**Hand-over note: customer visit, 145 kV outdoor breaker**

A transmission utility is replacing old oil breakers in its open-air substations. It wants a three-pole dead tank vacuum circuit breaker, with neither oil nor fluorinated gas as insulation. We expect to build 300 a year. It sells in the middle of the market: price counts, but an outage costs the customer more.

**Rating:** 145 kV, 60 Hz, 3,000 A; 40 kA for 3 s, 104 kA peak; 650 kV impulse, 275 kV for one minute.

**Duty:** O – 0.3 s – CO – 15 s – CO, contacts parting within 50 ms of a trip signal, 10,000 operations. All three poles always switch together.

**Site:**
- Outdoors, -30 to +40 °C, heavy pollution: 25 mm of creepage per kV. Control cabinet to IP44.
- At most 4.5 m wide, 3.0 m deep and 5.0 m high. The site crane places 4.2 t.
- The old foundations stay: four M24 anchors on a rectangle of 2,420 x 2,120 mm, the long side across the phases.
- At least 1,300 mm of air between live metal of neighbouring phases, and no outdoor insulator lower than 2.5 m above ground.

**Connections:**
- Lines: NEMA four-hole pads (14.3 mm holes, 44.45 mm square), each pulled with 1,250 N along the line.
- Station earth: NEMA two-hole pads.
- Two 3,000:5 A current transformers on every bushing. Each must drive a 5 ohm secondary circuit, its own winding included, at 40 kA.
- 125 V DC for control and drive, 230 V AC for heating.

**Our means:** we are a normal switchgear works, with fabrication, machining, sheet metal, a vacuum furnace, assembly and a high-voltage test hall. Foundries, moulders, spring makers, forges, platers, and insulator and component suppliers are within reach.

---

## What the bay does to the breaker

Three cases size most of it.

- **Fault current** tries to part the contacts. For a touching spot of 2 mm radius, the repulsion is about 10⁻⁷ × 104,000² × ln(60/2) = 3.7 kN.
- **Line pull** on one side is 1,250 N at 4.53 m and twice 1,250 N at 4.21 m, which gives 16.2 kN m of overturning.
- **Insulating gas** has to be held under pressure for years, with a moving rod passing through its wall.

## Three phases on a 2.4 m foundation

| Choice | Taken | Alternative | Why it loses |
|---|---|---|---|
| Pole position | 780 mm apart, outer two rolled 30° | All upright | 390 mm heads plus 1,300 mm of air need a 1,690 mm pitch; the outer tanks would centre 480 mm outside the anchors |
| Enclosure | Three tanks, 600 mm across | One shared tank | With 130 mm gaps it is 1.08 m across inside, and needs a 22 mm wall for the stress that 12 mm gives here |
| Rod seal | 80 mm piston | Seal on the 36 mm rod | 4.8 kN would draw each open pole shut, against 1.2 kN |
| Drive | One spring mechanism | One per pole | Three sets of latches to time alike, for poles that always move together |
| Trip | Hook propped by a lever | Solenoid straight on the hook | The hook's tooth needs 0.84 kN; the solenoid gives 100 N |

One tank casting serves all three poles. Its ribs are drilled at 30° steps, and its twelve-bolt front joint lets the tank roll while the drive stays upright.

## A vacuum gap inside compressed air

Each tank holds one vacuum interrupter in dry air at 0.9 MPa. The air can be vented freely. The 120 mm contacts open 60 mm, and the drive travels 15 mm further to load a contact spring.

Closed, the contact force is 4.4 kN from the spring, plus 4.8 kN of gas on the bellows, less 0.6 kN from its folds: 8.6 kN. If the gas is lost, 4.3 kN remains, still above the 3.7 kN repulsion. A guide sleeve inside the bellows keeps the gas from buckling it.

The 80 mm conductor passes an earthed shield of 124 mm inner radius. At 650 kV its surface sees 650 / (40 × ln(124/40)) = 14.4 kV/mm. Live edges are rounded or rolled into beads.

The conductor carries 3,000 / 2,563 = 1.2 A/mm² and the 50 mm copper stem 1.5. The arms of the coils that keep the arc diffuse are the tightest place: 1,500 / 514 = 2.9 A/mm², over about 95 mm.

## Getting the motion out, and the gas not

The gas in the bellows pushes the contacts shut with 4.8 kN. An 80 mm piston on the operating rod is pushed the other way with 0.9 × 5,027 = 4.5 kN, so the two nearly cancel. Two X-rings with grease between them seal it.

## One spring for three poles

A bell crank at each pole has 100 mm arms and swings 44°, which gives 2 × 100 × sin 22° = 75 mm. Rods join the cranks in a row and are pulled, so they can't buckle. A trough with a bar beneath it takes the reaction.

Held closed, each pole pulls with 4.4 kN (contact spring), 4.5 kN (piston) and 2.7 kN (opening spring). Three make 35 kN in the drive rod. Its M20 x 1.5 end sees about 35,000 / 272 = 129 MPa.

The closing spring gives (5.5 + 16.4)/2 kN × 100 mm = 1,095 J. I estimate that the poles take 840 J. A flywheel carries the early surplus into the overtravel.

The latch roller carries 29 kN. The hook's catch slopes 3°, so the load itself throws the hook out with 29 kN × 80 × sin 3° = 121 N m once the lever leaves. An interlock blocks the closing latch unless the breaker is open.

## Outside insulation and measuring

Twenty silicone sheds give 3,940 mm of creepage. Two ring cores sit round each bushing's neck. A rubber edge keeps their metal cover from forming a shorted turn.

## What 300 a year pays for

Sand patterns, spinning tools and drilling jigs pay. Pressure-casting and forging dies don't.

| Pieces | Material | Process, and what it asks |
|---|---|---|
| Frame | S235, galvanised | Sawn, jig-drilled, welded; vented for zinc |
| Tanks, covers, large flanges, live housings | A356 | Sand cast, machined; draft and blended walls |
| Terminals, support flanges | A356 | Gravity die cast, machined |
| Interrupter | Alumina, 304L, OFHC copper, copper-chromium, alloy 625 | Turned, spun, formed, vacuum-brazed; thin metal rims at the ceramic |
| Bushings | Wound GRP, HTV silicone, 6101-T6 | Tube turned, sheds moulded on, conductor welded |
| Throat and support shields, CT covers | 3003-H14 | Spun |
| CT cores | Grain-oriented steel | Wound strip |
| Supports in the gas | Cast epoxy, GRP, PEEK | Cast, turned |
| Linkage | 7075-T6, S355, 42CrMo4 | Milled, laser-cut, turned |
| Mechanism | A356 housing, 42CrMo4, 16MnCr5, spring steel | Cast; machined, hardened, ground; coiled |
| Cabinet, guards | DC01, DX51D | Laser-cut, folded |
| Gas lines | Copper, brass | Bent; sawn and drilled |

Bought: gear motor, solenoids, bearings, backstop, damper, rod ends, contact bands, seals, rupture discs, valves, density monitor, switches, relays, terminals, hinges and glands.

## Order of assembly

1. Weld and galvanise the top frame; bolt on legs, braces, rear bearer and trough.
2. Braze the interrupters, build each live unit and slide it into its tank.
3. Set the poles on the frame, then fit current transformers and bushings.
4. Build the mechanism and the control panel on the bench; lower both into the cabinet.
5. Pin the linkage with its opening springs held compressed, fit the gas pipes, hang the cabinet, set the stroke and release the springs.
6. Wire, close up, evacuate, fill and test.

## Check against the brief

| Target | Verdict |
|---|---|
| No oil or fluorinated gas as insulation | Met: vacuum and dry air |
| 4.5 x 3.0 x 5.0 m | Met: 4.16 x 2.65 x 4.58 m |
| 4.2 t | Met on estimate: 3.7 t by summing the pieces. The crane also lifts the slings and their spreader frame, which must stay within the other 0.5 t; weigh the first |
| Anchors | Met: 2,420 x 2,120 mm, 28 mm holes |
| Phase gap 1,300 mm | Met: about 1,530 mm |
| Insulators above 2.5 m | Met: 2.84 m on the outer poles |
| Creepage 3,625 mm | Met: 3,940 mm |
| 3,000 A | To be tested for heating |
| 40 kA for 3 s, 104 kA | Main circuit to be tested. Earth path not shown: 400 mm² would last 1 s only, so 3 s ask for 400 × √3 = 693 mm². The bus gives 40 × 18 = 720, but (40 - 13.5) × 18 = 477 at its bolts; the heat there and in the stainless blocks and pads must be worked out, and what gets too hot enlarged |
| 650 / 275 kV | To be tested. On paper the outside arcing distance of about 1.3 m, at 530 kV/m, flashes over at 689 kV; 1.2 m would do so at 636 kV, which is too low |
| Duty, 50 ms, 10,000 operations | To be tested; recharging takes (140° + 30°) / 24°/s = 7 s at most, within the 15 s |
| Poles together | Met: one linkage |
| Line and earth pads | Met: NEMA four-hole and two-hole |
| 1,250 N pull | Met by calculation: 1,250 × 1,480 / 597,000 = 3 MPa in the bushing tube, plus 8 from the gas, where wound GRP bears over 100; 1,250 × 47 / 10,400 = 6 MPa in the pad, where A356 breaks at about 230. The weight holds about 36 kN × 1.06 m = 38 kN m against the overturning; the bonded joints are to be tested |
| Transformers | Met by calculation: 333 V needs 0.72 T, and the steel saturates near 1.9 T |
| Supplies | Met: 125 V DC, 230 V AC |
| -30 to +40 °C, IP44 | To be tested |
| Mid-market price | Open: the pieces must be costed at 300 a year |

Weak spots. The first must change, the second must be worked out, and the others need the care named:

- An open pole is held by 1.6 kN of spring against 1.2 kN. If one of the three springs breaks, 3.2 kN faces 3.6 kN and the breaker starts to close. It stops after 400 / (3 × 26 + 2 × 14) = 4 mm, as each bellows slackens by 26 N/mm and each sound spring tightens by 14. The springs must hold more than 3.6/2 = 1.8 kN each, so that two keep the breaker open; latch loads and closing energy then have to be reckoned anew.
- The tank barrel sees 0.9 × 288/12 = 22 MPa, but neck roots of 12 mm would see about 60 MPa by estimate. Its lower wall freezes last, so the first castings are radiographed there. A cast tank must survive five times its design pressure, that of the gas at its warmest; even the filling pressure would give 5 × 60 = 300 MPa, and A356 breaks at about 230. So the walls thicken inward round the openings, to 26 mm in the neck and 14 mm in the barrel. A stress analysis has yet to show that the roots now see less than 230/5 = 46 MPa at the design pressure; if not, they must grow further. One tank will be burst with water, and every tank tested at twice the design pressure.
- The charged closing spring is 315 mm long and solid at 286 mm. Its ends are ground; left rough, they would make it solid at 308 mm.
- The inner rings of both trip shaft bearings have only 0.01 mm of interference; the tolerance of their seats must keep them from running loose.
- Bellows life must be proved on a brazed interrupter at full pressure.

The model that follows has the thicker roots, but not the stronger opening springs. These, the roots' stress analysis and the earth path hold up its release.

design.py (build123d, millimetres) builds the pieces and their assembly, and ends with product, the parts list, where each made piece names the folder of its shop programs. Part 1 of 10:

FILE: design.py
"""145 kV, 3000 A dead tank vacuum circuit breaker, insulated with dry air."""

from collections import namedtuple
from functools import cache
from math import acos, atan2, cos, degrees, hypot, pi, radians, sin, sqrt, tan

from build123d import *


def polar(radius, angle, about=(0, 0)):
    return about[0] + radius * cos(radians(angle)), about[1] + radius * sin(radians(angle))


X, Y, Z = Vector(1, 0, 0), Vector(0, 1, 0), Vector(0, 0, 1)
STANDING = (Align.CENTER, Align.CENTER, Align.MIN)
Spring = namedtuple("Spring", "outside wire coils free fitted")

RATED_VOLTS, RATED_AMPS, RATED_HZ, CT_AMPS, GAS_BAR, TERMINAL_LOAD = 145000, 3000, 60, 5, 9, 1250
STEEL, STAINLESS, BRASS, CAST, WROUGHT = "mild steel S235", "stainless steel 304", "brass CW617N", "aluminium A356", "aluminium 6061-T6"
FREE_STEEL, STRONG_STEEL, ALLOY_STEEL, CASE_STEEL = "free-cutting steel 11SMnPb30", "structural steel S355", "alloy steel 42CrMo4", "case-hardening steel 16MnCr5"
SHEET, ZINC_SHEET, STRONG_ALUMINIUM = "steel DC01", "galvanised steel DX51D", "aluminium 7075-T6"
BLUE, GREY, ZINC, BLACKENED, RUBBER = "#1a7fbd paint", "#b0b2b5", "zinc steel", "blackened steel", "black rubber"

# Standard sizes
CLEARANCE = {4: 4.5, 5: 5.5, 6: 6.6, 8: 9, 10: 11, 12: 13.5, 16: 18, 20: 22}
NEMA_HOLE, NEMA_PITCH = 14.3, 44.45  # NEMA pad
G_QUARTER, G_QUARTER_PITCH = 13.2, 1.337  # G1/4 pipe thread
BONDED_SEAL = (13.7, 20.6, 2)  # for G1/4: bore, outside, thickness
CONICAL_WASHER = (29, 3)  # DIN 6908 for M12, pressed flat: outside, thickness
GLAND_D, GLAND_HOLE, GLAND_L = 32, 32.3, 32  # gland M32 x 1.5
FINE_PITCH, LOCK_NUTS = 1.5, {16: (22, 5), 20: (26, 6), 22: (27, 5), 32: (36, 5), 40: (46, 5)}  # across flats, height
NUT_RUN = 30
KEYS = {25: (8, 7, 4), 40: (12, 8, 5), 46: (14, 9, 5.5)}  # DIN 6885: width, height, depth in the shaft
SPLINE_MODULE, SPLINE_ANGLE, SPLINE_PLAY, OUTPUT_RUN_OUT, LEVER_RUN_OUT = 1.5, 25, 0.05, 14, 18  # involute splines, with the angle and depth of a gear hob
CIRCLIPS = {16: (15.2, 1, 2.2, 3.7), 20: (19, 1.2, 2.6, 4), 25: (23.9, 1.2, 3, 4.4), 40: (37.5, 1.75, 4.4, 6)}  # DIN 471: groove, thickness, width of the ring and of its lugs
BEARINGS = {  # bore, inner ring, outside, width
    "NUP 2205": (25, 34.7, 52, 18), "NUP 206": (30, 41.2, 62, 16), "NUP 207": (35, 48, 72, 17), "NUP 208": (40, 54, 80, 18), "NUP 209": (45, 59, 85, 19), "NUP 210": (50, 64, 90, 20),
}
BEARINGS |= {name.replace("NUP", "NU"): size for name, size in BEARINGS.items()}  # an NU bearing floats, and draws off its inner ring
SHRINK_FIT, BEARING_FIT, BEARING_SHOULDER, PIN_PLAY, PIN_RIM, FORK_PLAY, THREAD_RELIEF, SET_SCREW = 0.04, 0.02, 4, 0.03, 4, 0.4, 3, 6
CORNER_R, ROOT_R = 0.5, 1  # in keyways and seats, and at the roots of hubs
RELIEF_L, RELIEF_DEPTH, RELIEF_R = 3.5, 0.7, 0.6  # beside a ground diameter's shoulder
DRAFT, CAST_R, PILOT_L, PILOT_PLAY = 2, 3, 6, 0.1  # of the castings, and the spigots that centre them
CLINCH_HOLE, CLIP_W, CLIP_T, CLIP_FOOT = 6.4, 15, 0.6, 11  # clinch nut M5; P-clip DIN 3016
RAIL_W, RAIL_TROUGH, RAIL_H, RAIL_T = 35, 27, 7.5, 1  # DIN rail

# Frame
FRAME_X, FRAME_Y, FRAME_TOP = 1300, 1150, 2090
LEG, LEG_T, LEG_TOP, LEG_GAUGE = 110, 10, 1600, 60
FOOT, FOOT_T, FOOT_LIP = 150, 20, 8
ANCHOR_AT, ANCHOR_HOLE = 90, 28  # for M24 anchors
POST, POST_T, POST_R, POST_FOOT, POST_CAP_T = 100, 5, 8, 1220, 5
POST_X, POST_Y = FRAME_X - LEG_GAUGE, FRAME_Y - LEG_GAUGE
SPAN_X, SPAN_Y = POST_X - POST / 2, POST_Y - POST / 2
FACE_X, FACE_Y = POST_X + POST / 2, POST_Y + POST / 2
SPLICE_Z = ((1360, 1500), (1400, 1540))  # bolts through either flange of a leg
POST_SLEEVE_D = 25  # keeps a bolt from crushing the post
BRACE, BRACE_T, SIDE_BRACE, SIDE_BRACE_T, BRACE_END, BRACE_LOW, BRACE_HIGH = 65, 6, 50, 10, 25, 115, 1075
BRACE_MID, BRACE_RISE = (BRACE_LOW + BRACE_HIGH) / 2, (BRACE_HIGH - BRACE_LOW) / 2
BEAM, RAIL, GIRDER, BEARER = (120, 55, 7), (80, 45, 6), (100, 50, 6), (140, 60, 7)  # channels: web, flange, wall
BEAM_LOW = FRAME_TOP - BEAM[0]
RAIL_Z, GIRDER_Z = 1290, 1650
RAIL_TOP = RAIL_Z + RAIL[0] / 2
BEARER_Z = GIRDER_Z + GIRDER[0] / 2 + BEARER[0] / 2
KNEE, KNEE_T, KNEE_REACH = 60, 6, 370
TIE, TIE_T = 50, 6
STAY, STAY_T, STAY_Z, STAY_ANGLE = 50, 8, 1545, 15
VALVE_POST_X = -110
EARTH_PAD, EARTH_PAD_Z = (60, 100, 10), 350
HOIST_LUG, HOIST_REACH, HOIST_EYE_R, HOIST_HOLE = (140, 12), 70, 32, 20  # for four 2 t shackles; upright slings from a spreader frame pass outside the bushings
HOIST_X, HOIST_Z = SPAN_X + 18, FRAME_TOP - 10
CARRIER_X, CARRIER_W, CARRIER_T, CARRIER_LEG, CARRIER_BOLT_DROP = (-300, 520), 40, 5, 55, 36  # under the conduits
HANGER_W, HANGER_T, HANGER_REACH, HANGER_LEG, HANGER_SCREW_DROP = 30, 3, 93, 50, 25  # for the gas pipes
BEAM_HANGER_X, BEARER_HANGER_X = (100, 650), 300

# Tanks. A station is measured along the tank from its middle, toward the rear.
POLE_PITCH, POLE_Y, POLE_Z, POLE_ROLL = 780, 110, 2150, 30
TANK_R, TANK_WALL, TANK_FRONT, TANK_SHOULDER, TANK_REAR, TANK_FLANGE = 300, 12, -970, -875, 870, 35
FRONT_R, FRONT_BORE_R, FRONT_SEAL_R, FRONT_BOLT_R = 250, 200, 210, 232
REAR_BORE_R, REAR_SEAL_R, REAR_BOLT_R = 250, 260, 280
COVER_T, COVER_BOLTS, SEAL_CORD, FRONT_DOME, FRONT_DOME_R, REAR_DOME, REAR_DOME_R = 25, 12, 7, 115, 216, 70, 258
RIB_AT, RIB_T, RIB_R, RIB_ROOT_R, RIB_BOLT_R, RIB_SPAN = 480, 20, 358, 308, 332, 136
SADDLE_W, SADDLE_T = 440, 10
SADDLE_BOLT_X, SADDLE_BOLT_DROP = polar(RIB_BOLT_R, 90 - POLE_ROLL)
BEARER_AT = RIB_AT + SADDLE_T
BEARER_BOLT_X, BEARER_BOLT_AT = POST_X - 30, BEARER_AT + 35
EARTH_BUS, EARTH_BUS_ENDS, EARTH_BLOCK_L = (40, 18), (-1080, 1275), 60  # its section, and its bolts on the frame and on the cabinet
EARTH_BUS_SCREW_L, TANK_EARTH_SCREW_L = 45, 80
LUG_X, LUG_T, CROSSBAR, CROSSBAR_AT, CROSSBAR_BOLTS = 195, 30, (480, 100, 20), 840, (218, 28)
PORT_AT, PORT_R, PORT_BOSS_R, EYE_SEAT, EYE_BOSS_R = -610, 312, 24, 326, 24
DISC_THREAD, DISC_PITCH, DISC_SEAT, DISC_BOSS_R, DISC_BOSS_T, DISC_SEAL_R = 110, 2, COVER_T + REAR_DOME - 2, 72, 24, 62
DESICCANT_DROP, DESICCANT_R, DESICCANT_H, DESICCANT_SEAT, DESICCANT_BOLT_R, DESICCANT_VENT = 135, 50, 40, 28, 60, 8

# Necks, current transformers and bushings: heights along the bushing, from the tank's axis
NECK_AT, NECK_LEAN, NECK_R, NECK_TOP, NECK_BLEND = 540, 11, 200, 742, 3
NECK_ROOT_WALL, NECK_ROOT_TAPER, BARREL_END_WALL, BARREL_TAPER = 26, (350, 400), 14, (280, 320)  # both walls thicken inward round the openings
NECK_FLANGE_R, NECK_BORE_R, NECK_SEAL_R, NECK_BOLT_R, NECK_BOLTS = 222, 165, 185, 206, 12
LEDGE_R, LEDGE_TOP, LEDGE_T = 245, 374, 25
CT_PLATE_T, CT_BORE_R, CT_SCREW_R, CT_SCREWS, CT_SCREW_L = 6, 223, 234, 3, 240
CORE_R0, CORE_R1, CORE_H, WINDING_T, CUSHION_T = 248, 286, 80, 6, 10
CT_H, CT_FOOT = CORE_H + 2 * WINDING_T, LEDGE_TOP + CT_PLATE_T
CT_STACK_TOP = CT_FOOT + 2 * CT_H + 3 * CUSHION_T
CORE_MIDS = [CT_FOOT + CUSHION_T + CT_H / 2 + k * (CT_H + CUSHION_T) for k in range(2)]
CT_COVER_R, CT_COVER_H, CT_COVER_T, CT_GASKET_T = 310, 357, 3, 6
CT_REBATE, CT_COVER_BORE_R = 3, NECK_FLANGE_R + 4  # the plate's rebate centres the cover, clear of the neck
CT_BOX_W, CT_BOX_H, CT_BOX_REACH, CT_BOX_T, CT_BOX_MID, CT_GLAND_AT = 200, 320, 470, 3, 550, 400
CT_LID, CT_LID_SCREWS, CT_LID_LAP, LID_GASKET_T, LID_SQUEEZE = (180, 300, 2), (78, 138), 25, 2, 0.3
CT_BLOCK, CT_BLOCK_WAYS, CT_BLOCK_PITCH, CT_BLOCK_SCREW, CT_BLOCK_EAR_T, BRIDGE_T, CT_LEAD_HOLE = (64, 24, 40), 4, 14, 40, 8, 6, 12
CT_BLOCK_BAY, CT_BLOCK_FLOOR, CT_BLOCK_ROW = 11, 12, 10  # between its barriers, and of its M4 screws
BASE_R, BASE_T, BASE_BORE_R, SHEDS_FOOT, SHEDS_TOP = 232, 22, 138, 940, 2210
BASE_COLLAR_R, PILOT_WALL = (193, 186), 12
TUBE_R, TUBE_WALL, TUBE_TOP, BOND_LINE = 160, 8, 2265, 0.1
SHEDS, SHED_R, SHED_PITCH, FIRST_SHED, SHEATH_T = 20, 224, 63.5, 6, 3
SHED_RIM_R, SHED_RIM_TURN, SHED_SLOPE, SHED_ROOT_T = 10, 260, 20, 13
SHED_RIM_FACES = 12  # narrow cones make up the rim's round
HEAD_R, HEAD_RIM, HEAD_TOP, HEAD_SEAL_R, HEAD_CONE_R, HEAD_BOLT_R, HEAD_BOLTS = 195, 33, 2285, 152, 163, 179, 8
TERMINAL_T, PAD, PAD_T, PAD_MID, PAD_STOCK = 18, 100, 25, 2420, 2
PAD_SHOULDER = PAD_MID - PAD / 2 + 3
CONDUCTOR_D, CONDUCTOR_WALL, CONDUCTOR_FOOT, CONDUCTOR_TOP, SEAT_BORE_R, WELD_PLAY, PLUG_VENT = 80, 12, 185, 2295, 35, 0.2, 12
PLUG_D, PLUG_TIP, PLUG_BANDS, SOCKET_FLOOR, SOCKET_TOP, SOCKET_R, SOCKET_LEAD = 70, 110, (120, 144), 100, 170, 52, 3
BAND_W, BAND_T, BAND_STRIP, BAND_GAP = 14, 2, 0.4, 0.5
THROAT_R, THROAT_H, THROAT_T, THROAT_BEAD_R, THROAT_HEM, THROAT_BORE_R, THROAT_BOLT_R, THROAT_BOLTS = 126, 320, 2, 10, (6.5, 13), 145, 151, 3

# Interrupter unit
CONTACT_GAP, OVERTRAVEL = 60, 15
STROKE = CONTACT_GAP + OVERTRAVEL
BOTTLE_AT, CERAMIC_R, CERAMIC_WALL, CERAMIC_L, SHIELD_RING_T, END_EDGE = 130, 130, 12, 280, 2, 1.5
END_RIM, END_T, END_BORE = 18, 18, 70
BOTTLE_INSIDE = SHIELD_RING_T / 2 + CERAMIC_L + END_RIM
BOTTLE_FRONT, BOTTLE_REAR = BOTTLE_AT - BOTTLE_INSIDE - END_T, BOTTLE_AT + BOTTLE_INSIDE + END_T
SHIELD_R, SHIELD_FLANGE_R, SHIELD_L, SHIELD_SKIRT, SHIELD_T, GETTER = 110, 117, 320, 70, 1.5, (84, 104, 1)
SHIELD_BEAD_R, BEAD_TURN, BELLOWS_SHIELD_R, END_SHIELD_BORE_R, SHIELD_FOOT = 6, 270, 54, 60, (8, 16)  # SHIELD_FOOT: the heights between which it narrows
CONTACT_D, CONTACT_T, CONTACT_DISH, CONTACT_SLITS, CONTACT_SLIT_W, CONTACT_SLIT_R, CONTACT_SPIGOT, STEM_D, STEM_COLLAR_R = 120, 10, 1, 4, 4, 32, (30, 3), 50, 30
FIELD_COIL_T, FIELD_PAD_H, FIELD_PAD_AT, FIELD_SLOT_R, FIELD_SLOT_W, FIELD_SLOT_SPAN = 30, 6, 25, 32, 12, 110
CONTACT_HEAD, CONTACT_POST = CONTACT_T + FIELD_COIL_T, (18, 14)
CONTACT_AT = BOTTLE_AT + CONTACT_GAP / 2
BELLOWS_D, BELLOWS_BORE, BELLOWS_L, BELLOWS_SHIELD_L = 90, 66, 260, 110
BELLOWS_PLY, BELLOWS_PLIES, BELLOWS_FOLDS, BELLOWS_FREE = 0.25, 4, 36, 237  # 26 N/mm
BELLOWS_AT = BOTTLE_FRONT + END_T
STEM_END, STEM_FLANGE_R, STEM_FLANGE_T, STEM_BOLT_R, STEM_SCREW_WAY, BOTTLE_BOLT_R = -305, 57, 38, 42, 32, 70
STEM_SCREW_HOLE = 14.5  # ISO 273 coarse
STEM_INSERT, STEM_FLATS, STEM_SCREW_L, STEM_SCREW_DEPTH = (30, 40), (46, 8), 55, 31
GUIDE_D, GUIDE_T, GUIDE_KEY_D, GUIDE_KEY_L, GUIDE_SLOT_DEPTH = 84, 14, 6, 20, 4
GUIDE_REACH, GUIDE_PLAY, GUIDE_VENT, HUB_VENT, HUB_VENT_R = BELLOWS_L - CONTACT_GAP - 10, 1, (12, 29.5), 7, 34.5
GUIDE_KEY_AT = BOTTLE_FRONT - GUIDE_T / 2
HOUSING_R, HOOD_R, HOUSING_FRONT, HOUSING_REAR, HOUSING_WALL, STEM_BANDS = 155, 137, -630, 645, 30, (-291, -274)
FIXED_SEAT, FIXED_SCREW_GRIP, HOUSING_EDGE, HOOD_L, HUB_END, RECESS = BOTTLE_REAR + STEM_FLANGE_T, 27, 25, 40, STEM_END + 10, 4
INSULATOR_R, INSERT_D, INSERT_L, INSULATOR_STUD_L = 70, 50, 48, 60
EXPANSION_GAP, INSULATOR_PIN_D, INSULATOR_PIN_L, INSULATOR_PIN_FLATS = 4, 30, 40, (24, 12)
INSULATOR_L = CROSSBAR_AT - HOUSING_REAR - EXPANSION_GAP
CAGE_MOUTH, CAGE_D, CAGE_BORE, CAGE_THREAD, CAGE_PITCH, CAGE_CAP_T, PLUNGER_COLLAR_T = -302, 82, 65, 72, 1.5, 12, 12
PLUNGER_THREAD_L, PLUNGER_NOSE, PLUNGER_SOCKET, KEY_WAY, PIN_SPANNER_HOLE = 30, 40, (10, 12, 16), 12, 4
CONTACT_SPRING = Spring(outside=64, wire=11, coils=10, free=194, fitted=150)  # 2.9 to 4.4 kN; the gas in the bellows adds 4.8 kN to the contact force (0.5 kN if it is lost), and the folds take 0.6 kN off
PLUNGER_NECK_D, BUFFER_BORE, BUFFER_D, BUFFER_L = 36, 35, 58, 20
CONTACT_SPRING_AT = CAGE_MOUTH - CAGE_CAP_T - OVERTRAVEL - BUFFER_L - PLUNGER_COLLAR_T
CAGE_FLOOR = CONTACT_SPRING_AT - CONTACT_SPRING.fitted
LIVE_PIN_AT, EARTH_PIN_AT, PIN_D, PIN_GRIP, TONGUE_T, FORK_END = -546, -922, 16, 42, 21, 18
INSULATING_ROD_D, FITTING_D, FITTING_FLOOR, FITTING_SHOULDER, FITTING_END, FITTING_MOUTH_D = 40, 56, 26, 84, 90, 44
FITTING_THREAD, FITTING_PITCH, FITTING_THREAD_L = 36, 2, 56
ROD_SHIELD_D, ROD_SHIELD_L, ROD_SHIELD_LIP = 110, 40, 12
FITTING_FORK = 2 * FORK_END  # each tongue butts on the root of its fork, which takes the closing blow
TAIL_SHOULDER = FORK_END + 0.5  # clear of the fork's tips
SUPPORT_SEAT, SUPPORT_BORE_R, SUPPORT_R, SUPPORT_FLANGE_T, SUPPORT_BOLT_R, SUPPORT_BOLTS = -1045, 85, 93, 15, 113, 6
SUPPORT_FLANGE_R, SUPPORT_COLLAR_R, SUPPORT_COLLAR_L, SUPPORT_PILOT_R, SUPPORT_SEAT_R, SUPPORT_WINDOW = 126, 103, 55, 95, 150, 50
SUPPORT_SHIELD_R, SUPPORT_SHIELD_H, SUPPORT_SHIELD_BEAD_R, SUPPORT_SHIELD_BORE_R = 129, 90, 25, SUPPORT_COLLAR_R + 0.5
SEAL_SEAT, SEAL_FLANGE_R, SEAL_FLANGE_T, SEAL_RING_R, SEAL_RING_CORD, SEAL_BOLT_R, SEAL_BOLTS = -1072, 78, 12, 47, 4, 66, 4
OPERATING_ROD_D, ROD_PLAY, ROD_BUSH, ROD_BUSH_AT, TONGUE_RUN_OUT = 36, 0.06, (36, 44, 50), -1130, 8.5
CYLINDER_BORE, CYLINDER_D, CYLINDER_L, CYLINDER_VENT, CYLINDER_VENT_R = 80, 96, 128, 8.5, 31  # the gas on the piston, 4.5 kN, nearly cancels that in the interrupter's bellows
PISTON_L, PISTON_PLAY, PISTON_AT = 30, 0.6, SEAL_SEAT + SEAL_FLANGE_T + STROKE + 3
PISTON_SEAL, PISTON_SEAL_AT, X_RING_CORD, WEAR_RING, WEAR_RING_AT = (70.6, 6.2), (3, 20.8), 5.33, (77, 5.6), 12.2  # grooves for X-rings AS568-335, and to ISO 10766: root, width

# Linkage
BOX_LEFT, BOX_FRONT, BOX_BACK, BOX_TOP, LID_T, LID_BEND_R, TROUGH_T = -1015, -1340, -1030, 2222, 2, 6, 5
LID_BACK, LID_SLOT = 40, (12, 6)
TROUGH_FLOOR, TROUGH_FLANGE_T, TROUGH_END_T = FRAME_TOP + TROUGH_T, 10, 4
TROUGH_BOLTS = [(x, -1108) for x in (-600, -350, 200, 450, 1000)]
THRUST_BAR_W, THRUST_BAR_T, THRUST_BAR_END, THRUST_RELIEF = 70, 20, 50, 36
THRUST_TIP_D, THRUST_FLATS, THRUST_SLOT = 23.8, (19.8, 26), (42, 20)  # the slots let each pole stand 4 fore or aft; the rib bolts' play sets it sideways
LID_SCREW_X, LID_SCREW_Z = (-975, -400, 380, 1200), (2130, 2196)
THRUST_BOLTS = [(y, z) for y in (-1228, -1095) for z in (2120, 2185)]
NOSE_LEFT, NOSE_RIGHT, NOSE_H, NOSE_WALL, NOSE_MOUTH, EAR_GAP, EAR_PLAY, EAR_R = -160, 45, 100, 12, BOX_BACK - 8, 72, 0.1, 30
CRANK_X, CRANK_Y, CRANK_ARM, SWING = -96, -1185, 100, 44
CRANK_T, CRANK_FORK, FORK_ROOT, LINK_L, LINK_W, LINK_T = 70, 42.4, 56, 95, 36, 10
CRANK_HUB_R, CRANK_SEAL, CRANK_SPACER, NIPPLE_THREAD = 37, (42, 52, 4), (25.2, 33), (6, 5.5)
CRANK_SPAN = CRANK_T - 2 * CRANK_SEAL[2]
CRANK_SPACER_L = CRANK_SPAN - 2 * BEARINGS["NUP 2205"][3]
NOSE_SEAL_W, NOSE_SEAL_T, NOSE_GAP = 10, 12, 7
ROD_END_REACH, ROD_END_TILT, LOCK_NUT_T, ROD_D = 50, 6, 10, 32
ROD_PIN_D, ROD_END_BALL, ROD_END_W, ROD_END_HEAD, ROD_END_L, ROD_THREAD, ROD_EYE_R = 20, 34.9, 25, (50, 18), 78, 20, 24  # ISO 12240-4 K, size 20; the Drive rod pulls 35 kN
COLLAR_AT, COLLAR_T, CAGING_HOLES = 65, 12, [polar(36, angle) for angle in (30, 210)]
OPENING_SPRING = Spring(outside=52, wire=8, coils=36, free=550, fitted=355)  # 1.6 to 2.7 kN; gas and bellows draw an open pole shut with 1.2 kN
BRACKET_W, BRACKET_T, BRACKET_LEGS, BRACKET_BOLTS, BRACKET_SLOT_DROP = 114, 10, (150, 100), [(30, -32), (30, 32)], 1.5
ROD_Y, ROD_HOLE_AT, ROD_HOLE, ROD_SLOT, SLOT_SEAL_W, SLOT_SEAL_T = -1281, (-1280, 2158.5), 60, 76, 18, TROUGH_FLANGE_T
BOOT_COLLAR, BOOT_T, BOOT_CUFF, BOOT_FOLDS, BOOT_PITCH, BOOT_RADII = (ROD_HOLE, 70, 24), 1.5, 12, 4, 8, (22, 42)
BOOT_L = 2 * BOOT_CUFF + BOOT_FOLDS * BOOT_PITCH

# Cabinet
CAB_BACK, CAB_FACE, CAB_Y0, CAB_Y1, CAB_FOOT, CAB_TOP, CAB_T, CAB_RETURN = 1315, 1885, -1345, 445, 1220, 2248, 2, 25
CAB_MID, CAB_FLOOR = (CAB_Y0 + CAB_Y1) / 2, CAB_FOOT + CAB_T
ROOF_FALL, ROOF_SKIRT, ROOF_EAVE, ROOF_LIP = 3, 32, 40, 5
CAB_FACE_TOP = CAB_TOP - (CAB_FACE - CAB_BACK) * tan(radians(ROOF_FALL))
ROOF_SCREWS = [(90, -16), (480, -16)]
ROOF_SEAL_W, ROOF_SEAL_T, DAMPER_HOLE = 20, 3, 48  # the roof squeezes its seal by 1; the Damper screws out through the back wall
DOOR_W, DOOR_H, DOOR_DEPTH, DOOR_GAP, DOOR_Z, DOOR_FACE, DOOR_LAP, DOOR_SWING = 830, 906, 22, 36, 1681, 1910, 25, 120
DOOR_OFFSET = (DOOR_W + DOOR_GAP) / 2
HINGE_X, HINGE_OUT, HINGE_RISE, HINGE_D, HINGE_L, HINGE_PIN, KNUCKLE_L = 1896, 9, 330, 16, 100, 8, 42
RIM_H, RIM_T, RIM_INSET, DOOR_SEAL_W, DOOR_SEAL_T = 16, 3, 14, 16, 10  # the rim squeezes the door's seal by 3
WINDOW, WINDOW_R, WINDOW_RIM, PANE_T = (362, 252), 36, 6, 4
SIDE_WINDOW, LEFT_WINDOW, RIGHT_WINDOW = (1552, 1525), (-715, 1400), (8, 1490)
HANDLE_AT, LATCH_D = (-305, 1435), 22
TURN_BUTTON_AT, TONGUE_REACH, WAVE_WASHER = (-595, 1750), 115, (8.4, 16, 0.5)
TONGUE_W, RAMP_L, RAMP_ANGLE = 25, 20, 20
CAB_FLANGE, DOOR_FRAME_T, MULLION, MULLION_T = 20, 3, 40, 8
TONGUE_DEPTH = DOOR_FACE - CAB_FACE + DOOR_FRAME_T
PLUG_AT, PLUG_HOLE, VENT_AT, VENT_D, VENT_HOLE, LIFTING_BOLT_AT = (1541, 1947), 25, (1812, 1333), 40, 40.3, (1840, 2130)
REAR_LIFTING_BOLT_AT, LIFTING_BOSS = (CAB_BACK + CAB_FACE - LIFTING_BOLT_AT[0], LIFTING_BOLT_AT[1]), (16, 70, 20)  # the bolts blank two bosses for hoist rings
CABINET_BOLTS = [(y, z) for y in (-750, 380) for z in (RAIL_Z, FRAME_TOP - 28)]
MECHANISM_BOLTS = [(-POST_Y, 1810), (-POST_Y, 1930)]
HOUSING_BOLTS = [(-1270, 1810), (-1270, 2010)]
CONDUIT_D, CONDUIT_BORE, CONDUIT_R, CONDUIT_Z, CONDUIT_OFFSETS = 22, 16, 345, 1780, (40, 100, 160)
CONDUIT_POST_REACH, CONDUIT_POST_KNEE, CONDUIT_POST_H = 135, 300, 410
STATION_X, STATION_Y = 1560, (-240, -170, 330, 0, 200)  # the station's cables: battery, mains, control, and two for the transformers
FLOOR_GLANDS = [(STATION_X, y) for y in STATION_Y]
STUD_X, STUD_REACH, STUD_Z, STUD_L, STUD_FLANGE_T, MAIN_STUD_AT = 1820, 750, 1320, 16, 1, (1480, -5)  # earth studs
RING_LUG_T, RING_LUG_REACH, TOOTHED_WASHER = 1, 12, (6.4, 11, 0.7)  # their ring lugs
STAY_POST_AT, STAY_POST_H, STAY_ARM_L, STAY_SLOT_X, DOOR_STAY_T = (-30, 260), 40, 520, -10, 3  # door stays, from the hinge toward the other door
WORM_END, WORM_PIN, CRANK_SOCKET_D, CRANK_SOCKET_L, CRANK_CLAW, CRANK_TUBE = 14, 6, 28, 45, 16, (22, 2, 44)  # the hand crank; its tube's diameter, wall and bends
HAND_CRANK, HOLSTER, HOLSTER_AT = [(0, 0, 0), (0, 0, 130), (0, 180, 130), (0, 180, 290)], (29, 35), (1370, -650)

# Mechanism, measured from the cam shaft's axis on the front wall. Places are (x, z) and angles run anticlockwise from the front
MECHANISM_AT = Vector(1624, -1200, 1930)
MAIN_AT, OUTPUT_Y = (-100, 134), ROD_Y - MECHANISM_AT.Y
ROLLER_ARM, ROLLER_D, ROLLER_BEARING, ROLLER_PIN_L, HOOK_REACH = 110, 50, (25, 33, 24), 74, 80
RACE_PLAY = 0.02
ROLLER_AT = polar(ROLLER_ARM, 270 - SWING / 2, MAIN_AT)
TRIP_AT = polar(HOOK_REACH, 180 - SWING / 2, ROLLER_AT)
MECH_X0, MECH_X1, MECH_Z0, MECH_Z1, MECH_BACK_T, MECH_WALL = CAB_BACK + CAB_T - MECHANISM_AT.X, 180, -190, 270, 25, 30
MECH_FRONT, PLATE_Y, BEARING_LIP, MAIN_BEARING_Y, MECH_WEB, MECH_RIB, MECH_DRAFT = -135, 125, 6, -50, 16, 14, 1.2
HOUSING_SEATS = [("NUP 210", MAIN_AT, MAIN_BEARING_Y), ("NUP 209", (0, 0), BEARING_LIP), ("NUP 206", TRIP_AT, BEARING_LIP)]  # bearing, place, shoulder
BEARING_PLATE_SEATS = [("NU 210", MAIN_AT), ("NU 209", (0, 0)), ("NU 206", TRIP_AT)]
LEVER_Y, LEVER_W, LEVER_FORK, MAIN_COLLAR_D, LEVER_TEETH, OUTPUT_TEETH = 77, 74, 49, 62, 36, 31
ROLLER_SCREW_Y = (LEVER_W + LEVER_FORK) / 4
CAM_Y, CAM_T, CAM_RISE, CAM_QUICK, CAM_DWELL, CAM_LOWERED, CLOSING_TURN = 56, 20, (5, 149), (25, 89), 166, 186, 220  # CAM_QUICK: a part of the swing, and the angle by which it is done
CAM_SEAT_D, CAM_COLLAR_D = 46, 56
OVERLIFT, OVERSWING = 0.6, 1  # of the main shaft past its latched place: on the cam, so that the latches can fall in, and to its stop
UNDERLIFT = 0.2  # the cam lowers the roller onto the hook, and follows as far as that yields
HOOK_Y, HOOK_T, HOOK_HUB_L, HOOK_HUB_R, HOOK_SEAT_D, TRIP_COLLAR_D = 78, 22, 24, 30, 40, 48
HOOK_SLOPE, HOOK_BITE, HOOK_TIP_R, HOOK_PLAY, HOOK_NOSE, HOOK_SWING = 3, 9, 6, 0.4, 172, 18  # by the slope, the roller's 29 kN turn the hook out with 120 N m
HOOK_HEEL, HOOK_HEEL_L, HOOK_LUG_W = (-4, -80), 44, 24
HOOK_TOOTH_R, HOOK_TOOTH_ANGLE, HOOK_LAND_R, HOOK_LAND_SPAN = 145, -50, 148.5, 23
TRIP_ROLLER, CLOSING_ROLLER, ROLLER_PLAY = (6, 11, 19, 12), (8, 14, 24, 15), 0.2  # yoke track rollers NATV 6 and NATV 8: bore, inner ring, outside, width
CLOSING_PIN_L = 32
TRIP_PROP_L, TRIP_PROP_WAY, OVER_CENTRE = 95, HOOK_TOOTH_ANGLE + 90, 0.5  # both rollers stand past centre, so that their loads keep them in
TRIP_ROLLER_AT = polar(-TRIP_ROLLER[2] / 2, TRIP_PROP_WAY, polar(HOOK_TOOTH_R, HOOK_TOOTH_ANGLE, TRIP_AT))
TRIP_LEVER_AT = polar(OVER_CENTRE, HOOK_TOOTH_ANGLE, polar(-TRIP_PROP_L, TRIP_PROP_WAY, TRIP_ROLLER_AT))
TRIP_LEVER_Y, TRIP_LEVER_W, TRIP_TAIL_T, TRIP_TAIL_L, TRIP_SWING = (MECH_WALL + PLATE_Y) / 2, 69, 8, 108, 10
TRIP_BUSH, TRIP_PIVOT_L, TRIP_PIVOT_SEAT, TRIP_COIL_Y = (12, 16, 15), 130, 18, (50, 100)
DAMPER_ARM, DAMPER_NOSE_R, DAMPER_D, DAMPER_L, DAMPER_BUTTON, DAMPER_STROKE = 90, 18, 45, 95, 20, 25
DAMPER_FACE, DAMPER_Z = polar(DAMPER_ARM, 90 + SWING / 2, (MAIN_AT[0] - DAMPER_NOSE_R - DAMPER_BUTTON, MAIN_AT[1]))
DAMPER_LOCK = Vector(DAMPER_FACE - 70, LEVER_Y, DAMPER_Z)  # a set screw above it keeps the damper, and so the open gap, as set
DAMPER_HOLE_AT = (MECHANISM_AT.Y + LEVER_Y, MECHANISM_AT.Z + DAMPER_Z)
STOP_D, STOP_L, STOP_SEAT, KNOCK_OUT = 20, 140, 23, 6.6
STOP_AT = polar(DAMPER_NOSE_R + STOP_D / 2, -10, polar(DAMPER_ARM, 90 - SWING / 2 - OVERSWING, MAIN_AT))
THROW, PAST_CENTRE, DISC_R, DISC_Y, DISC_T, TOOTH_R, TOOTH_ROOT_R, JOURNAL_SEAT = 50, 7, 70, -45, 27, 85, 9, 20
JOURNAL_AT = polar(THROW, 90 + PAST_CENTRE)
SPRING_Y, SPRING_ROD_L, SPRING_ROD_T, SPRING_PLATE_T, SPRING_PLATE_W, PLATE_PIN_L, PIN_SCREW_Y = -55, 565, 15, 30, 60, 100, 30
SPRING_PIN_Z = JOURNAL_AT[1] - sqrt(SPRING_ROD_L**2 - JOURNAL_AT[0] ** 2)
SPRING_FOOT, SPRING_RECESS, SPRING_SPIGOT, SPRING_PLAY = SPRING_PIN_Z + SPRING_PLATE_T / 2, 5, 10, 2
CLOSING_SPRING = Spring(outside=148, wire=22, coils=11, free=466, fitted=MECH_Z0 + SPRING_RECESS - SPRING_FOOT)  # 5.5 to 16.4 kN: 1095 J, of which the other springs and the gas take 840
GUIDE_ROD_X, GUIDE_ROD_L, GUIDE_ROD_THREADS, GUIDE_BUSH, JOURNAL_BUSH = 95, 442, (70, 28), (20, 26, 30), (25, 32, 15)
CLOSING_ROLLER_AT, CLOSING_ROLLER_Y = (sqrt(DISC_R * (DISC_R + CLOSING_ROLLER[2])), CLOSING_ROLLER[2] / 2), -26.5  # on the crank's rim and tooth
PROP_AT, PROP_ARM, PROP_T, LATCH_W, LATCH_SWING = (CLOSING_ROLLER_AT[0] + OVER_CENTRE, 90), 70, CRANK_T - MECH_WALL, 16, 14
OUTPUT_PIN_HEAD, INTERLOCK_T, INTERLOCK_GAP, INTERLOCK_SPACER, INTERLOCK_SCREWS = 8, 4, 1, (5.3, 10, 13), [(26, 0), (62, 0)]
COIL_W, COIL_L, COIL_NOSE, COIL_STROKE, COIL_FREE_RUN, COIL_HOLES = 50, 70, 15, 20, 5, [(-18, -10), (18, -60)]
COIL_FORCE = 100  # N; the Trip lever asks 35, and the Closing latch 49
COIL_TAIL = COIL_L + COIL_STROKE + 6
LATCH_SPRING, LATCH_SPRING_ARM, LATCH_SPRING_Y, SPRING_POCKET = Spring(outside=14, wire=1.6, coils=16, free=66, fitted=54), 45, -20, 2  # 26 to 50 N
HOOK_SPRING, HOOK_SPRING_ARM = Spring(outside=25, wire=3.6, coils=9, free=85, fitted=69), 58  # 310 to 650 N: hook and lever are back before the cam lowers the roller
TRIP_SPRING, TRIP_SPRING_ARM = Spring(outside=18, wire=2.2, coils=13, free=94, fitted=82), 29  # 56 to 76 N
HOOK_STOP_D, HOOK_STOP_L, HOOK_STOP_STUD = 30, 40, (8, 18)
HOOK_STOP_AT = Vector(TRIP_AT[0], HOOK_Y + HOOK_T / 2, TRIP_AT[1]) + Vector(HOOK_HEEL[0], 0, HOOK_HEEL[1]).rotate(Axis.Y, HOOK_SWING) - (HOOK_STOP_L, 0, HOOK_HEEL_L / 2)
GEAR_MODULE, GEAR_BACKLASH, WHEEL_TEETH, PINION_TEETH, GEAR_Y, GEAR_W, PINION_W = 3, 0.1, 90, 18, 285, 28, 32
CHARGING_TORQUE = 710  # N m: 150 at the pinion, less friction; the spring asks 600 at most
BACKSTOP, BACKSTOP_ARM_T, BACKSTOP_PIN_AT = (40, 55, 118, 52), 15, (0, -102)  # bore, inner ring, outside, width
BACKSTOP_SCREW, BACKSTOP_SCREW_SEAT = ((16, 22), (STOP_D, 35), (30, 14), 10), 11.5  # ISO 7379: thread, shoulder, head, key
FLYWHEEL_Y, FLYWHEEL_R, FLYWHEEL_T, FLYWHEEL_TOOLING = 213, 140, 62, [polar(115, angle) for angle in (60, 150, 240)]
FLYWHEEL_SEAT_D = BACKSTOP[0] - BEARING_FIT  # the backstop slides onto it, and the Flywheel is shrunk on
RATCHET_TEETH, RATCHET_R, RATCHET_ROOT_R, RATCHET_LAND, RATCHET_FILLET, RATCHET_W, RATCHET_LASH = 12, 75, 61, 3, 5.5, 20, 0.3
PAWL_Y = FLYWHEEL_Y + FLYWHEEL_T - RATCHET_W
RATCHET_Y, BACKSTOP_Y = PAWL_Y + 1, FLYWHEEL_Y - BACKSTOP[3]
PAWL_AT, PAWL_TAIL, PAWL_TAIL_R, PAWL_LIFT, PAWL_SPRING_AT = (69, -78), (-6, -56), 5, 10, (-11, -34)  # PAWL_LIFT: how far the lifter has turned it once the spring is charged
PAWL_POCKET, PAWL_BAY, RATCHET_ROOM_R, LIFTER_R, LIFTER_L = 3, (32, 26), RATCHET_R + 3, 153, 150
PINION_X, PINION_Y = GEAR_MODULE * (WHEEL_TEETH + PINION_TEETH) / 2, GEAR_Y + (GEAR_W - PINION_W) / 2
MOTOR_PLATE_Y, MOTOR_PLATE_T, MOTOR_PILOT, MOTOR_BOLTS, SWITCH_BOLTS = 325, 25, 70, (40, 82), [(-47, 0), (47, 0)]
MOTOR_Y, UNIT_FLANGE_T = MOTOR_PLATE_Y + MOTOR_PLATE_T, 12
SWITCH_FLAT = (MOTOR_Y - 2, 5)  # on the main shaft's tail: its start and height
PILLAR_AT = (156, 245)
PLATE_BOLTS = [(-294, -60), (-294, 130), (-124, -175), (146, -175), PILLAR_AT]
SPACER_BOLTS = [(-174, -130), (-174, 200), (156, 200), (156, -130)]
SPACER_D, SPACER_SPIGOT, PLATE_DOWEL, PLATE_DOWELS = 36, (20, 5), (10, 40), [(-294, 60), (80, -175)]
DOWEL_SLOT_L, DOWEL_SLOT_R = 13, 4
MOTOR_PLATE, GUARD_T, GUARD_SCREW_PITCH = (-196, 220, -157, 219), 1.5, 290  # left, right, foot, top
GUARD_AT = (sum(MOTOR_PLATE[:2]) / 2, sum(MOTOR_PLATE[2:]) / 2)
CRANK_GUARD_FRONT, CRANK_GUARD_T, CRANK_GUARD_SCREW_Z, CRANK_GUARD_FOOT_SCREW, CRANK_GUARD_LIP = -120, 3, (-100, 160), (155, 60), (130, 42)
SPRING_GUARD, SPRING_GUARD_H = [(126, MECH_FRONT), (126, 25, CAB_T), (-100, 25)], 510
PUSH_ROD_D, PUSH_ROD_L, PUSH_ROD_THREAD, PUSH_BUTTON = 6, 333, 8, (36, 23)
MECHANISM_EYE_X = -20
KEY_SEATS = {"cam": (CAM_SEAT_D, 88, 50), "crank": (40, -22, 36), "flywheel": (40, 209, 90), "pinion": (25, GEAR_Y + GEAR_W / 2, 28)}  # shaft, middle, length
FLAG_ARM, FLAG_ARM_T, FLAG_Z, FLAG_L, FLAG_T, FLAG_SHOULDER, FLAG_THREAD = 60, 10, -370, 125, 3, 4, 9
DIAL_Y, DIAL_T, DIAL_SCREWS = -104, 3, [(-234, -175), (-120, -175)]
SHOULDER_PLAY = (FLAG_SHOULDER - FLAG_T) / 2
FLAG_Y = DIAL_Y - FLAG_T - SHOULDER_PLAY
POINTER_X, POINTER_H = -78, 130
LIMIT_ANGLE, LIMIT_TRAVEL, TRACK_R, TRACK_STEP_R = 75, 3, 60, 11
LIMIT_W, LIMIT_T, LIMIT_H, LIMIT_NOSE, LIMIT_ROLLER, LIMIT_SCREWS = 30, 16, 70, 20, (11.6, 4), [(-10, 38), (10, 38)]
LEAD_HOLE_AT, LEAD_HOLE = (-136, -50), 32
LOOM_D, LOOM_CLIPS = 10, [(-50, -100, X), (90, -100, X), (158, -55, Z)]  # P-clips on the web, for the wires to the closing coil and the limit switch: the screw, and the wires' way
LIMIT_LOOM_D, LIMIT_CLIPS = 8, [(158, 135, Z), (100, 240, X)]
TAB, SMALL_TAB, TAB_L = (6.3, 0.8), (4.8, 0.8), 8  # DIN 46244 tabs: width, thickness
COIL_TABS, LIMIT_TABS = [(x, -COIL_W / 2, -COIL_L / 2) for x in (-6, 6)], [(x, 0, LIMIT_H) for x in (-10.5, -3.5, 3.5, 10.5)]
WAFERS, FIRST_WAFER, WAFER_PITCH, WAFER, WAFER_TABS = 10, 26, 16, 70, (-24, -8, 8, 24)  # of the auxiliary switch; each has two contacts
MOTOR_LEAD_AT, MONITOR_LEAD_AT, HEATER_LEAD_AT, NOSE_GLAND = (-195, 66, -97), (66, 0, -8), (67, 0, 30), (19, 16)  # the glands of units that come with their cables: across flats, length

# Gas system
PIPE_D, PIPE_WALL, PIPE_BEND, PIPE_SOCKET, UNION_L = 8, 1, 24, 15, 30
HANGER_FACE = HANGER_REACH - PIPE_D / 2 - CLIP_T
MANIFOLD, MANIFOLD_Z0, GALLERY_Y, GALLERY_D = (40, 50, 230), 1600, -1118, 8
MANIFOLD_X = VALVE_POST_X - BEARER[0] / 2 - MANIFOLD[0] / 2
MANIFOLD_SCREWS = [(-1098, 1614), (-1098, 1814)]
VALVE_Z, VALVE_L, VALVE_STEM, FILL_Z = (1780, 1735, 1690), 150, 60, 1645

GAUGE_X, GAUGE_STEM, GAUGE_BRACKET_T, GAUGE_PIPE_Y, GAUGE_PIPE_Z, BULKHEAD_HOLE = 1800, 40, 3, BOX_BACK + 20, 1930, 16.5

# Controls
PANEL_X, PANEL_Y, PANEL_Z, PANEL, PANEL_T, PANEL_POSTS = 1420, -20, 1700, (-380, 380, -390, 450), 3, (-335, 335, -355, 425)  # left, right, foot, top
DIN_ROWS, DUCT_ROWS, DIN_L, DIN_SCREW = (280, 80, -160), (380, 180, -20), 620, 295
DUCT_W, DUCT_H, DUCT_T, DUCT_GROOVE, DUCT_PITCH, DUCT_SLOT, DUCT_SILL, DUCT_GAP = 40, 60, 2, (0.6, 54, 56), 20, 12, 5, 2
RISER_AT, RISER_L, RISER_SCREW = (-DIN_L / 2 - DUCT_GAP - DUCT_W / 2, DUCT_ROWS[1]), DUCT_ROWS[0] - DUCT_ROWS[2] + DUCT_W, 150  # it joins the ducts' left ends
LEAD_DUCT_AT = (2 * RISER_AT[0], DUCT_ROWS[2])  # carries the lowest duct on to the mechanism
LEAD_DUCT_OPENINGS = [(-80, 1), (0, 1), (0, -1)]  # above for the motor's cable and the auxiliary switch's wires, below for the density monitor's cable
HEATER_AT, HEATER_H, HEATER_DEPTH, HEATER_SCREW, HEATER_NOSE = [(-200, -335), (200, -335)], 70, 50, 80, 4
EARTH_BAR_AT, EARTH_BAR_T, EARTH_BAR_SCREW, EARTH_BAR_WAYS = (0, -335), 5, 70, (-45, -15, 15, 45)
GROMMET_ROW, GROMMET_HOLE, GROMMET_BORE, SUPPLY_CABLE_D, EARTH_WIRE_D = -60, 20, 12, 18, 5
DEVICES = {  # rail, places along it; ways, pitch, height, depth
    "Isolator": (0, [-240], (4, 18, 90, 68)),
    "Miniature breaker": (0, [-150, -110, -70, -30], (2, 18, 90, 68)),
    "Motor contactor": (0, [50], (4, 12, 80, 90)),
    "Control relay": (0, [120, 180, 240], (5, 9, 70, 80)),
    "Control switch": (1, [-240], (3, 18, 90, 76)),
    "Operation counter": (1, [-170], (2, 18, 90, 64)),
    "Thermostat": (1, [-110], (2, 17, 64, 52)),
    "Control terminals": (1, [100], (40, 8, 56, 52)),
    "Supply terminals": (2, [-160], (12, 12, 72, 52)),
    "CT terminals": (2, [30, 230], (16, 10, 72, 72)),
}
MOUTH_H, MOUTH_D, MOUTH_DEPTH = 24, 6, 12  # where a ferrule enters a device, above the panel
CT_WAYS, CT_EARTH_WAYS = (11, 3, 6, 8, 1, 13), (16, 1)  # each bushing's first way on the strip of its end, and the ways that earth the two shorting bars
TIE_BRIDGE, TIE_SLOT = 8, (5, 12)  # a cable tie passes two slots, round the bridge between them
HEATER_TIES = [[(-98, -275, 90)], [(98, -285, 90), (-20, -250, 0)]]  # for each heater, on the panel, with the angle of its cable
TIE_RAIL_W, TIE_RAIL_T = 25, 5  # the rails that looms are tied to
LEAD_RAIL_Y, LEAD_RAIL_Z, SWITCH_RAIL_X = -694, (1300, 2190), 1480
COIL_RAIL_Y, COIL_RAIL_Z = (-1220, -1020), 1630
STATION_RAIL_H, STATION_RAIL_W, STATION_RAIL_END = 170, 40, 45


# Features. Each works on the part that is being built.


def outline(points, plane=Plane.XY):
    """A closed outline; a third number rounds that corner, or, if negative, chamfers it."""
    with BuildSketch(plane) as sketch:
        Polygon(*[point[:2] for point in points], align=None)
        for u, v, size in [point for point in points if len(point) == 3]:
            (fillet if size > 0 else chamfer)(sketch.vertices().sort_by_distance((u, v, 0))[0], abs(size))
    return sketch.sketch


def front_plane(y):
    """Sketches on it are drawn in (x, z), and grow toward the front."""
    return Plane.XZ.offset(-y)


def rectangle(width, height, radius=0, at=(0, 0)):
    corners = [(at[0] + u * width / 2, at[1] + v * height / 2) for u, v in ((-1, -1), (1, -1), (1, 1), (-1, 1))]
    return [(*corner, radius) for corner in corners] if radius else corners


def lever_outline(hub_r, tip, tip_r, plane=Plane.XY):
    """A hub at the origin and an eye at the tip, joined by their tangents."""
    way, spread = degrees(atan2(tip[1], tip[0])), degrees(acos((hub_r - tip_r) / hypot(*tip)))
    with BuildSketch(plane) as sketch:
        with BuildLine():
            hub = ThreePointArc(*[polar(hub_r, way + angle) for angle in (spread, 180, -spread)])
            eye = ThreePointArc(*[polar(tip_r, way + angle, tip) for angle in (-spread, 0, spread)])
            Line(hub @ 1, eye @ 0)
            Line(eye @ 1, hub @ 0)
        make_face()
    return sketch.sketch


def round_corners(sketch, radius, *places):
    """The corners nearest to the places, in the sketch that is being built."""
    for place in places:
        fillet(sketch.vertices().sort_by_distance(Vector(place))[0], radius)


def blend(body, radius=CAST_R):
    """Where the last feature meets the casting."""
    fillet(body.edges(Select.NEW), radius)


def fork_outline(gap, radius, plane):
    """The slot in a lever's arm, which lies along the plane's x."""
    return outline([(*corner, radius) for corner in band(FORK_ROOT, CRANK_ARM + 40, *about(gap))], plane)


def sheet_section(points, thickness):
    """The section of a sheet whose one face follows the points, with the metal to the left. A third number is a bend's inside radius."""
    ways = [(Vector(b[:2]) - Vector(a[:2])).normalized() for a, b in zip(points, points[1:])]
    near, far = [], []
    for point, before, after in zip(points, [ways[0], *ways], [*ways, ways[-1]]):
        shifted = Vector(point[:2]) + Z.cross(before + after) * (thickness / (1 + before.dot(after)))
        turns_left = before.cross(after).Z > 0
        near.append((*point[:2], *[radius + thickness * turns_left for radius in point[2:]]))
        far.append((shifted.X, shifted.Y, *[radius + thickness * (not turns_left) for radius in point[2:]]))
    return near + far[::-1]


def turn(profile, way=Z, at=(0, 0, 0), mode=Mode.ADD):
    """Revolves a profile of (radius, length) about the line from at along way."""
    across = Y if abs(way.X) > 0.9 else X
    revolve(outline(profile, Plane(at, x_dir=across, z_dir=across.cross(way))), Axis(at, way), mode=mode)


def band(r0, r1, start, end):
    return [(r0, start), (r1, start), (r1, end), (r0, end)]


def bead_section(radius, height, thickness, bead_r, side):
    """The rolled rim of a spun wall, whose outer face ends at that radius and height. It curls outward (side 1) or inward (-1)."""
    centre = (radius - thickness / 2 + side * (bead_r - thickness / 2), height)
    curl = lambda r: [polar(r, 90 + side * (90 - share * BEAD_TURN), centre) for share in (0, 0.5, 1)]
    with BuildSketch(Plane.XZ) as section:
        with BuildLine():
            outer, inner = ThreePointArc(*curl(bead_r)), ThreePointArc(*curl(bead_r - thickness))
            Line(outer @ 0, inner @ 0)
            Line(outer @ 1, inner @ 1)
        make_face()
    return section.sketch


def beaded_shield(wall, height, thickness, bead_r, side):
    """A spun piece of that height. Its wall follows the points from the flange's edge, and rises from the last of them to the bead."""
    radius = wall[-1][0]
    with BuildPart() as shield:
        turn(sheet_section([wall[0], *[(*corner, 2 * thickness) for corner in wall[1:]], (radius, height - bead_r)], thickness))
        revolve(bead_section(radius, height - bead_r, thickness, bead_r, side), Axis.Z)
    return shield.part


def boss(diameter, places, way, length, mode=Mode.ADD):
    with Locations(*[Plane(place, z_dir=way).location for place in places]):
        Cylinder(diameter / 2, length, align=STANDING, mode=mode)


def drill(diameter, places, way, depth):
    boss(diameter, places, way, depth, Mode.SUBTRACT)


def block(xs, ys, zs, mode=Mode.ADD):
    with Locations(tuple(sum(span) / 2 for span in (xs, ys, zs))):
        Box(*[abs(span[1] - span[0]) for span in (xs, ys, zs)], mode=mode)


def about(size, middle=0):
    return middle - size / 2, middle + size / 2


def ring_z(radius, count, z, start=0):
    return [(*polar(radius, start + 360 * k / count), z) for k in range(count)]


def ring_y(radius, count, y, start=0, centre=(0, 0)):
    return on_y([polar(radius, start + 360 * k / count, centre) for k in range(count)], y)


def on_x(points, x):
    return [(x, y, z) for y, z in points]


def on_y(points, y):
    return [(x, y, z) for x, z in points]


def on_z(points, z):
    return [(x, y, z) for x, y in points]


def points_in(frame, points):
    return [(frame * Pos(point)).position for point in points]


def four(u, v):
    return rectangle(2 * u, 2 * v)


def groove_section(radius, cord):
    """A face groove that squeezes its O-ring by a fifth; the ring lies against the outer wall."""
    return band(radius - 0.85 * cord, radius + cord / 2, 0, 0.8 * cord)


def seal_groove(radius, cord, way, at=(0, 0, 0)):
    turn(groove_section(radius, cord), way, at, Mode.SUBTRACT)


def circlip_groove(diameter, way, at):
    groove, thickness, *_ = CIRCLIPS[diameter]
    turn(band(groove / 2, diameter, 0, thickness + 0.1), way, at, Mode.SUBTRACT)


def threaded_end(size, pitch, shoulder, length):
    """The profile from a shoulder, through the relief, to the axis at the tip."""
    way, core_r = 1 if length > 0 else -1, size / 2 - 0.7 * pitch
    relief = shoulder + way * 2 * pitch
    return [(core_r, shoulder), (core_r, relief), (size / 2, relief), (size / 2, shoulder + length, -0.7 * pitch), (0, shoulder + length)]


def relief(radius, shoulder, way):
    """The profile from a ground diameter, which lies that way of its shoulder, down to the shoulder's root."""
    return [(radius, shoulder + way * RELIEF_L), (radius - RELIEF_DEPTH, shoulder + way * RELIEF_L / 3), (radius - RELIEF_DEPTH, shoulder, RELIEF_R)]


def seat_radius(diameter):
    """Of a shaft under bearings and keyed hubs."""
    return (diameter + (BEARING_FIT if diameter > 30 else BEARING_FIT / 2)) / 2


def keyseat(diameter, middle, length):
    """On top of a shaft that lies along y."""
    width, _, depth = KEYS[diameter]
    with BuildSketch(Plane((0, middle, diameter / 2 - depth))) as seat:
        SlotOverall(length, width, rotation=90)
    extrude(seat.sketch, depth, mode=Mode.SUBTRACT)


def keyway(diameter):
    """In a hub, from the axis up."""
    width, height, depth = KEYS[diameter]
    top = diameter / 2 - depth + height + 0.3
    return [(-width / 2, 0), (width / 2, 0), (width / 2, top, CORNER_R), (-width / 2, top, CORNER_R)]


def keyed_bore(diameter, y0, y1, tight=0):
    drill(diameter - tight, [(0, y0, 0)], Y, y1 - y0)
    extrude(outline(keyway(diameter), front_plane(y1)), y1 - y0, mode=Mode.SUBTRACT)


def stepped_hub(plate, radius, step, step_r, length):
    """It grows from a plate of that thickness; the step at its end bears on a bearing's inner ring."""
    turn([(0, 0), (radius + ROOT_R + 1, 0), (radius + ROOT_R + 1, plate), (radius, plate, ROOT_R), (radius, length - step), (step_r, length - step, ROOT_R), (step_r, length), (0, length)], Y)


def angle_section(size, wall):
    return [(0, 0), (size, 0), (size, wall), (wall, wall), (wall, size), (0, size)]


def channel(size, length):
    """Along x, its web upright on y = 0 and its flanges toward +y."""
    web, flange, wall = size
    block(about(length), (0, flange), about(web))
    block(about(length), (wall, flange), about(web - 2 * wall), Mode.SUBTRACT)


def tray(width, height, thickness, depths, plane=Plane.XY, radius=None):
    """A sheet that lies on the plane, folded up at its -x, +x, -y and +y edges (0: not folded), with relieved corners. The bends' inside radius is one thickness, unless given."""
    radius = radius or thickness
    bend = radius + thickness
    flat = [(-size / 2 + bend * bool(low), size / 2 - bend * bool(high)) for size, low, high in ((width, *depths[:2]), (height, *depths[2:]))]
    for size, (low, high), (start, end), across, along in ((width, depths[:2], flat[1], plane.x_dir, plane.y_dir), (height, depths[2:], flat[0], plane.y_dir, plane.x_dir)):
        points = [(-size / 2, low), (-size / 2, 0, radius)] if low else [(-size / 2, 0)]
        points += [(size / 2, 0, radius), (size / 2, high)] if high else [(size / 2, 0)]
        section = Plane(plane.origin + along * start, x_dir=across, z_dir=across.cross(plane.z_dir))
        extrude(outline(sheet_section(points, thickness), section), end - start, dir=along)
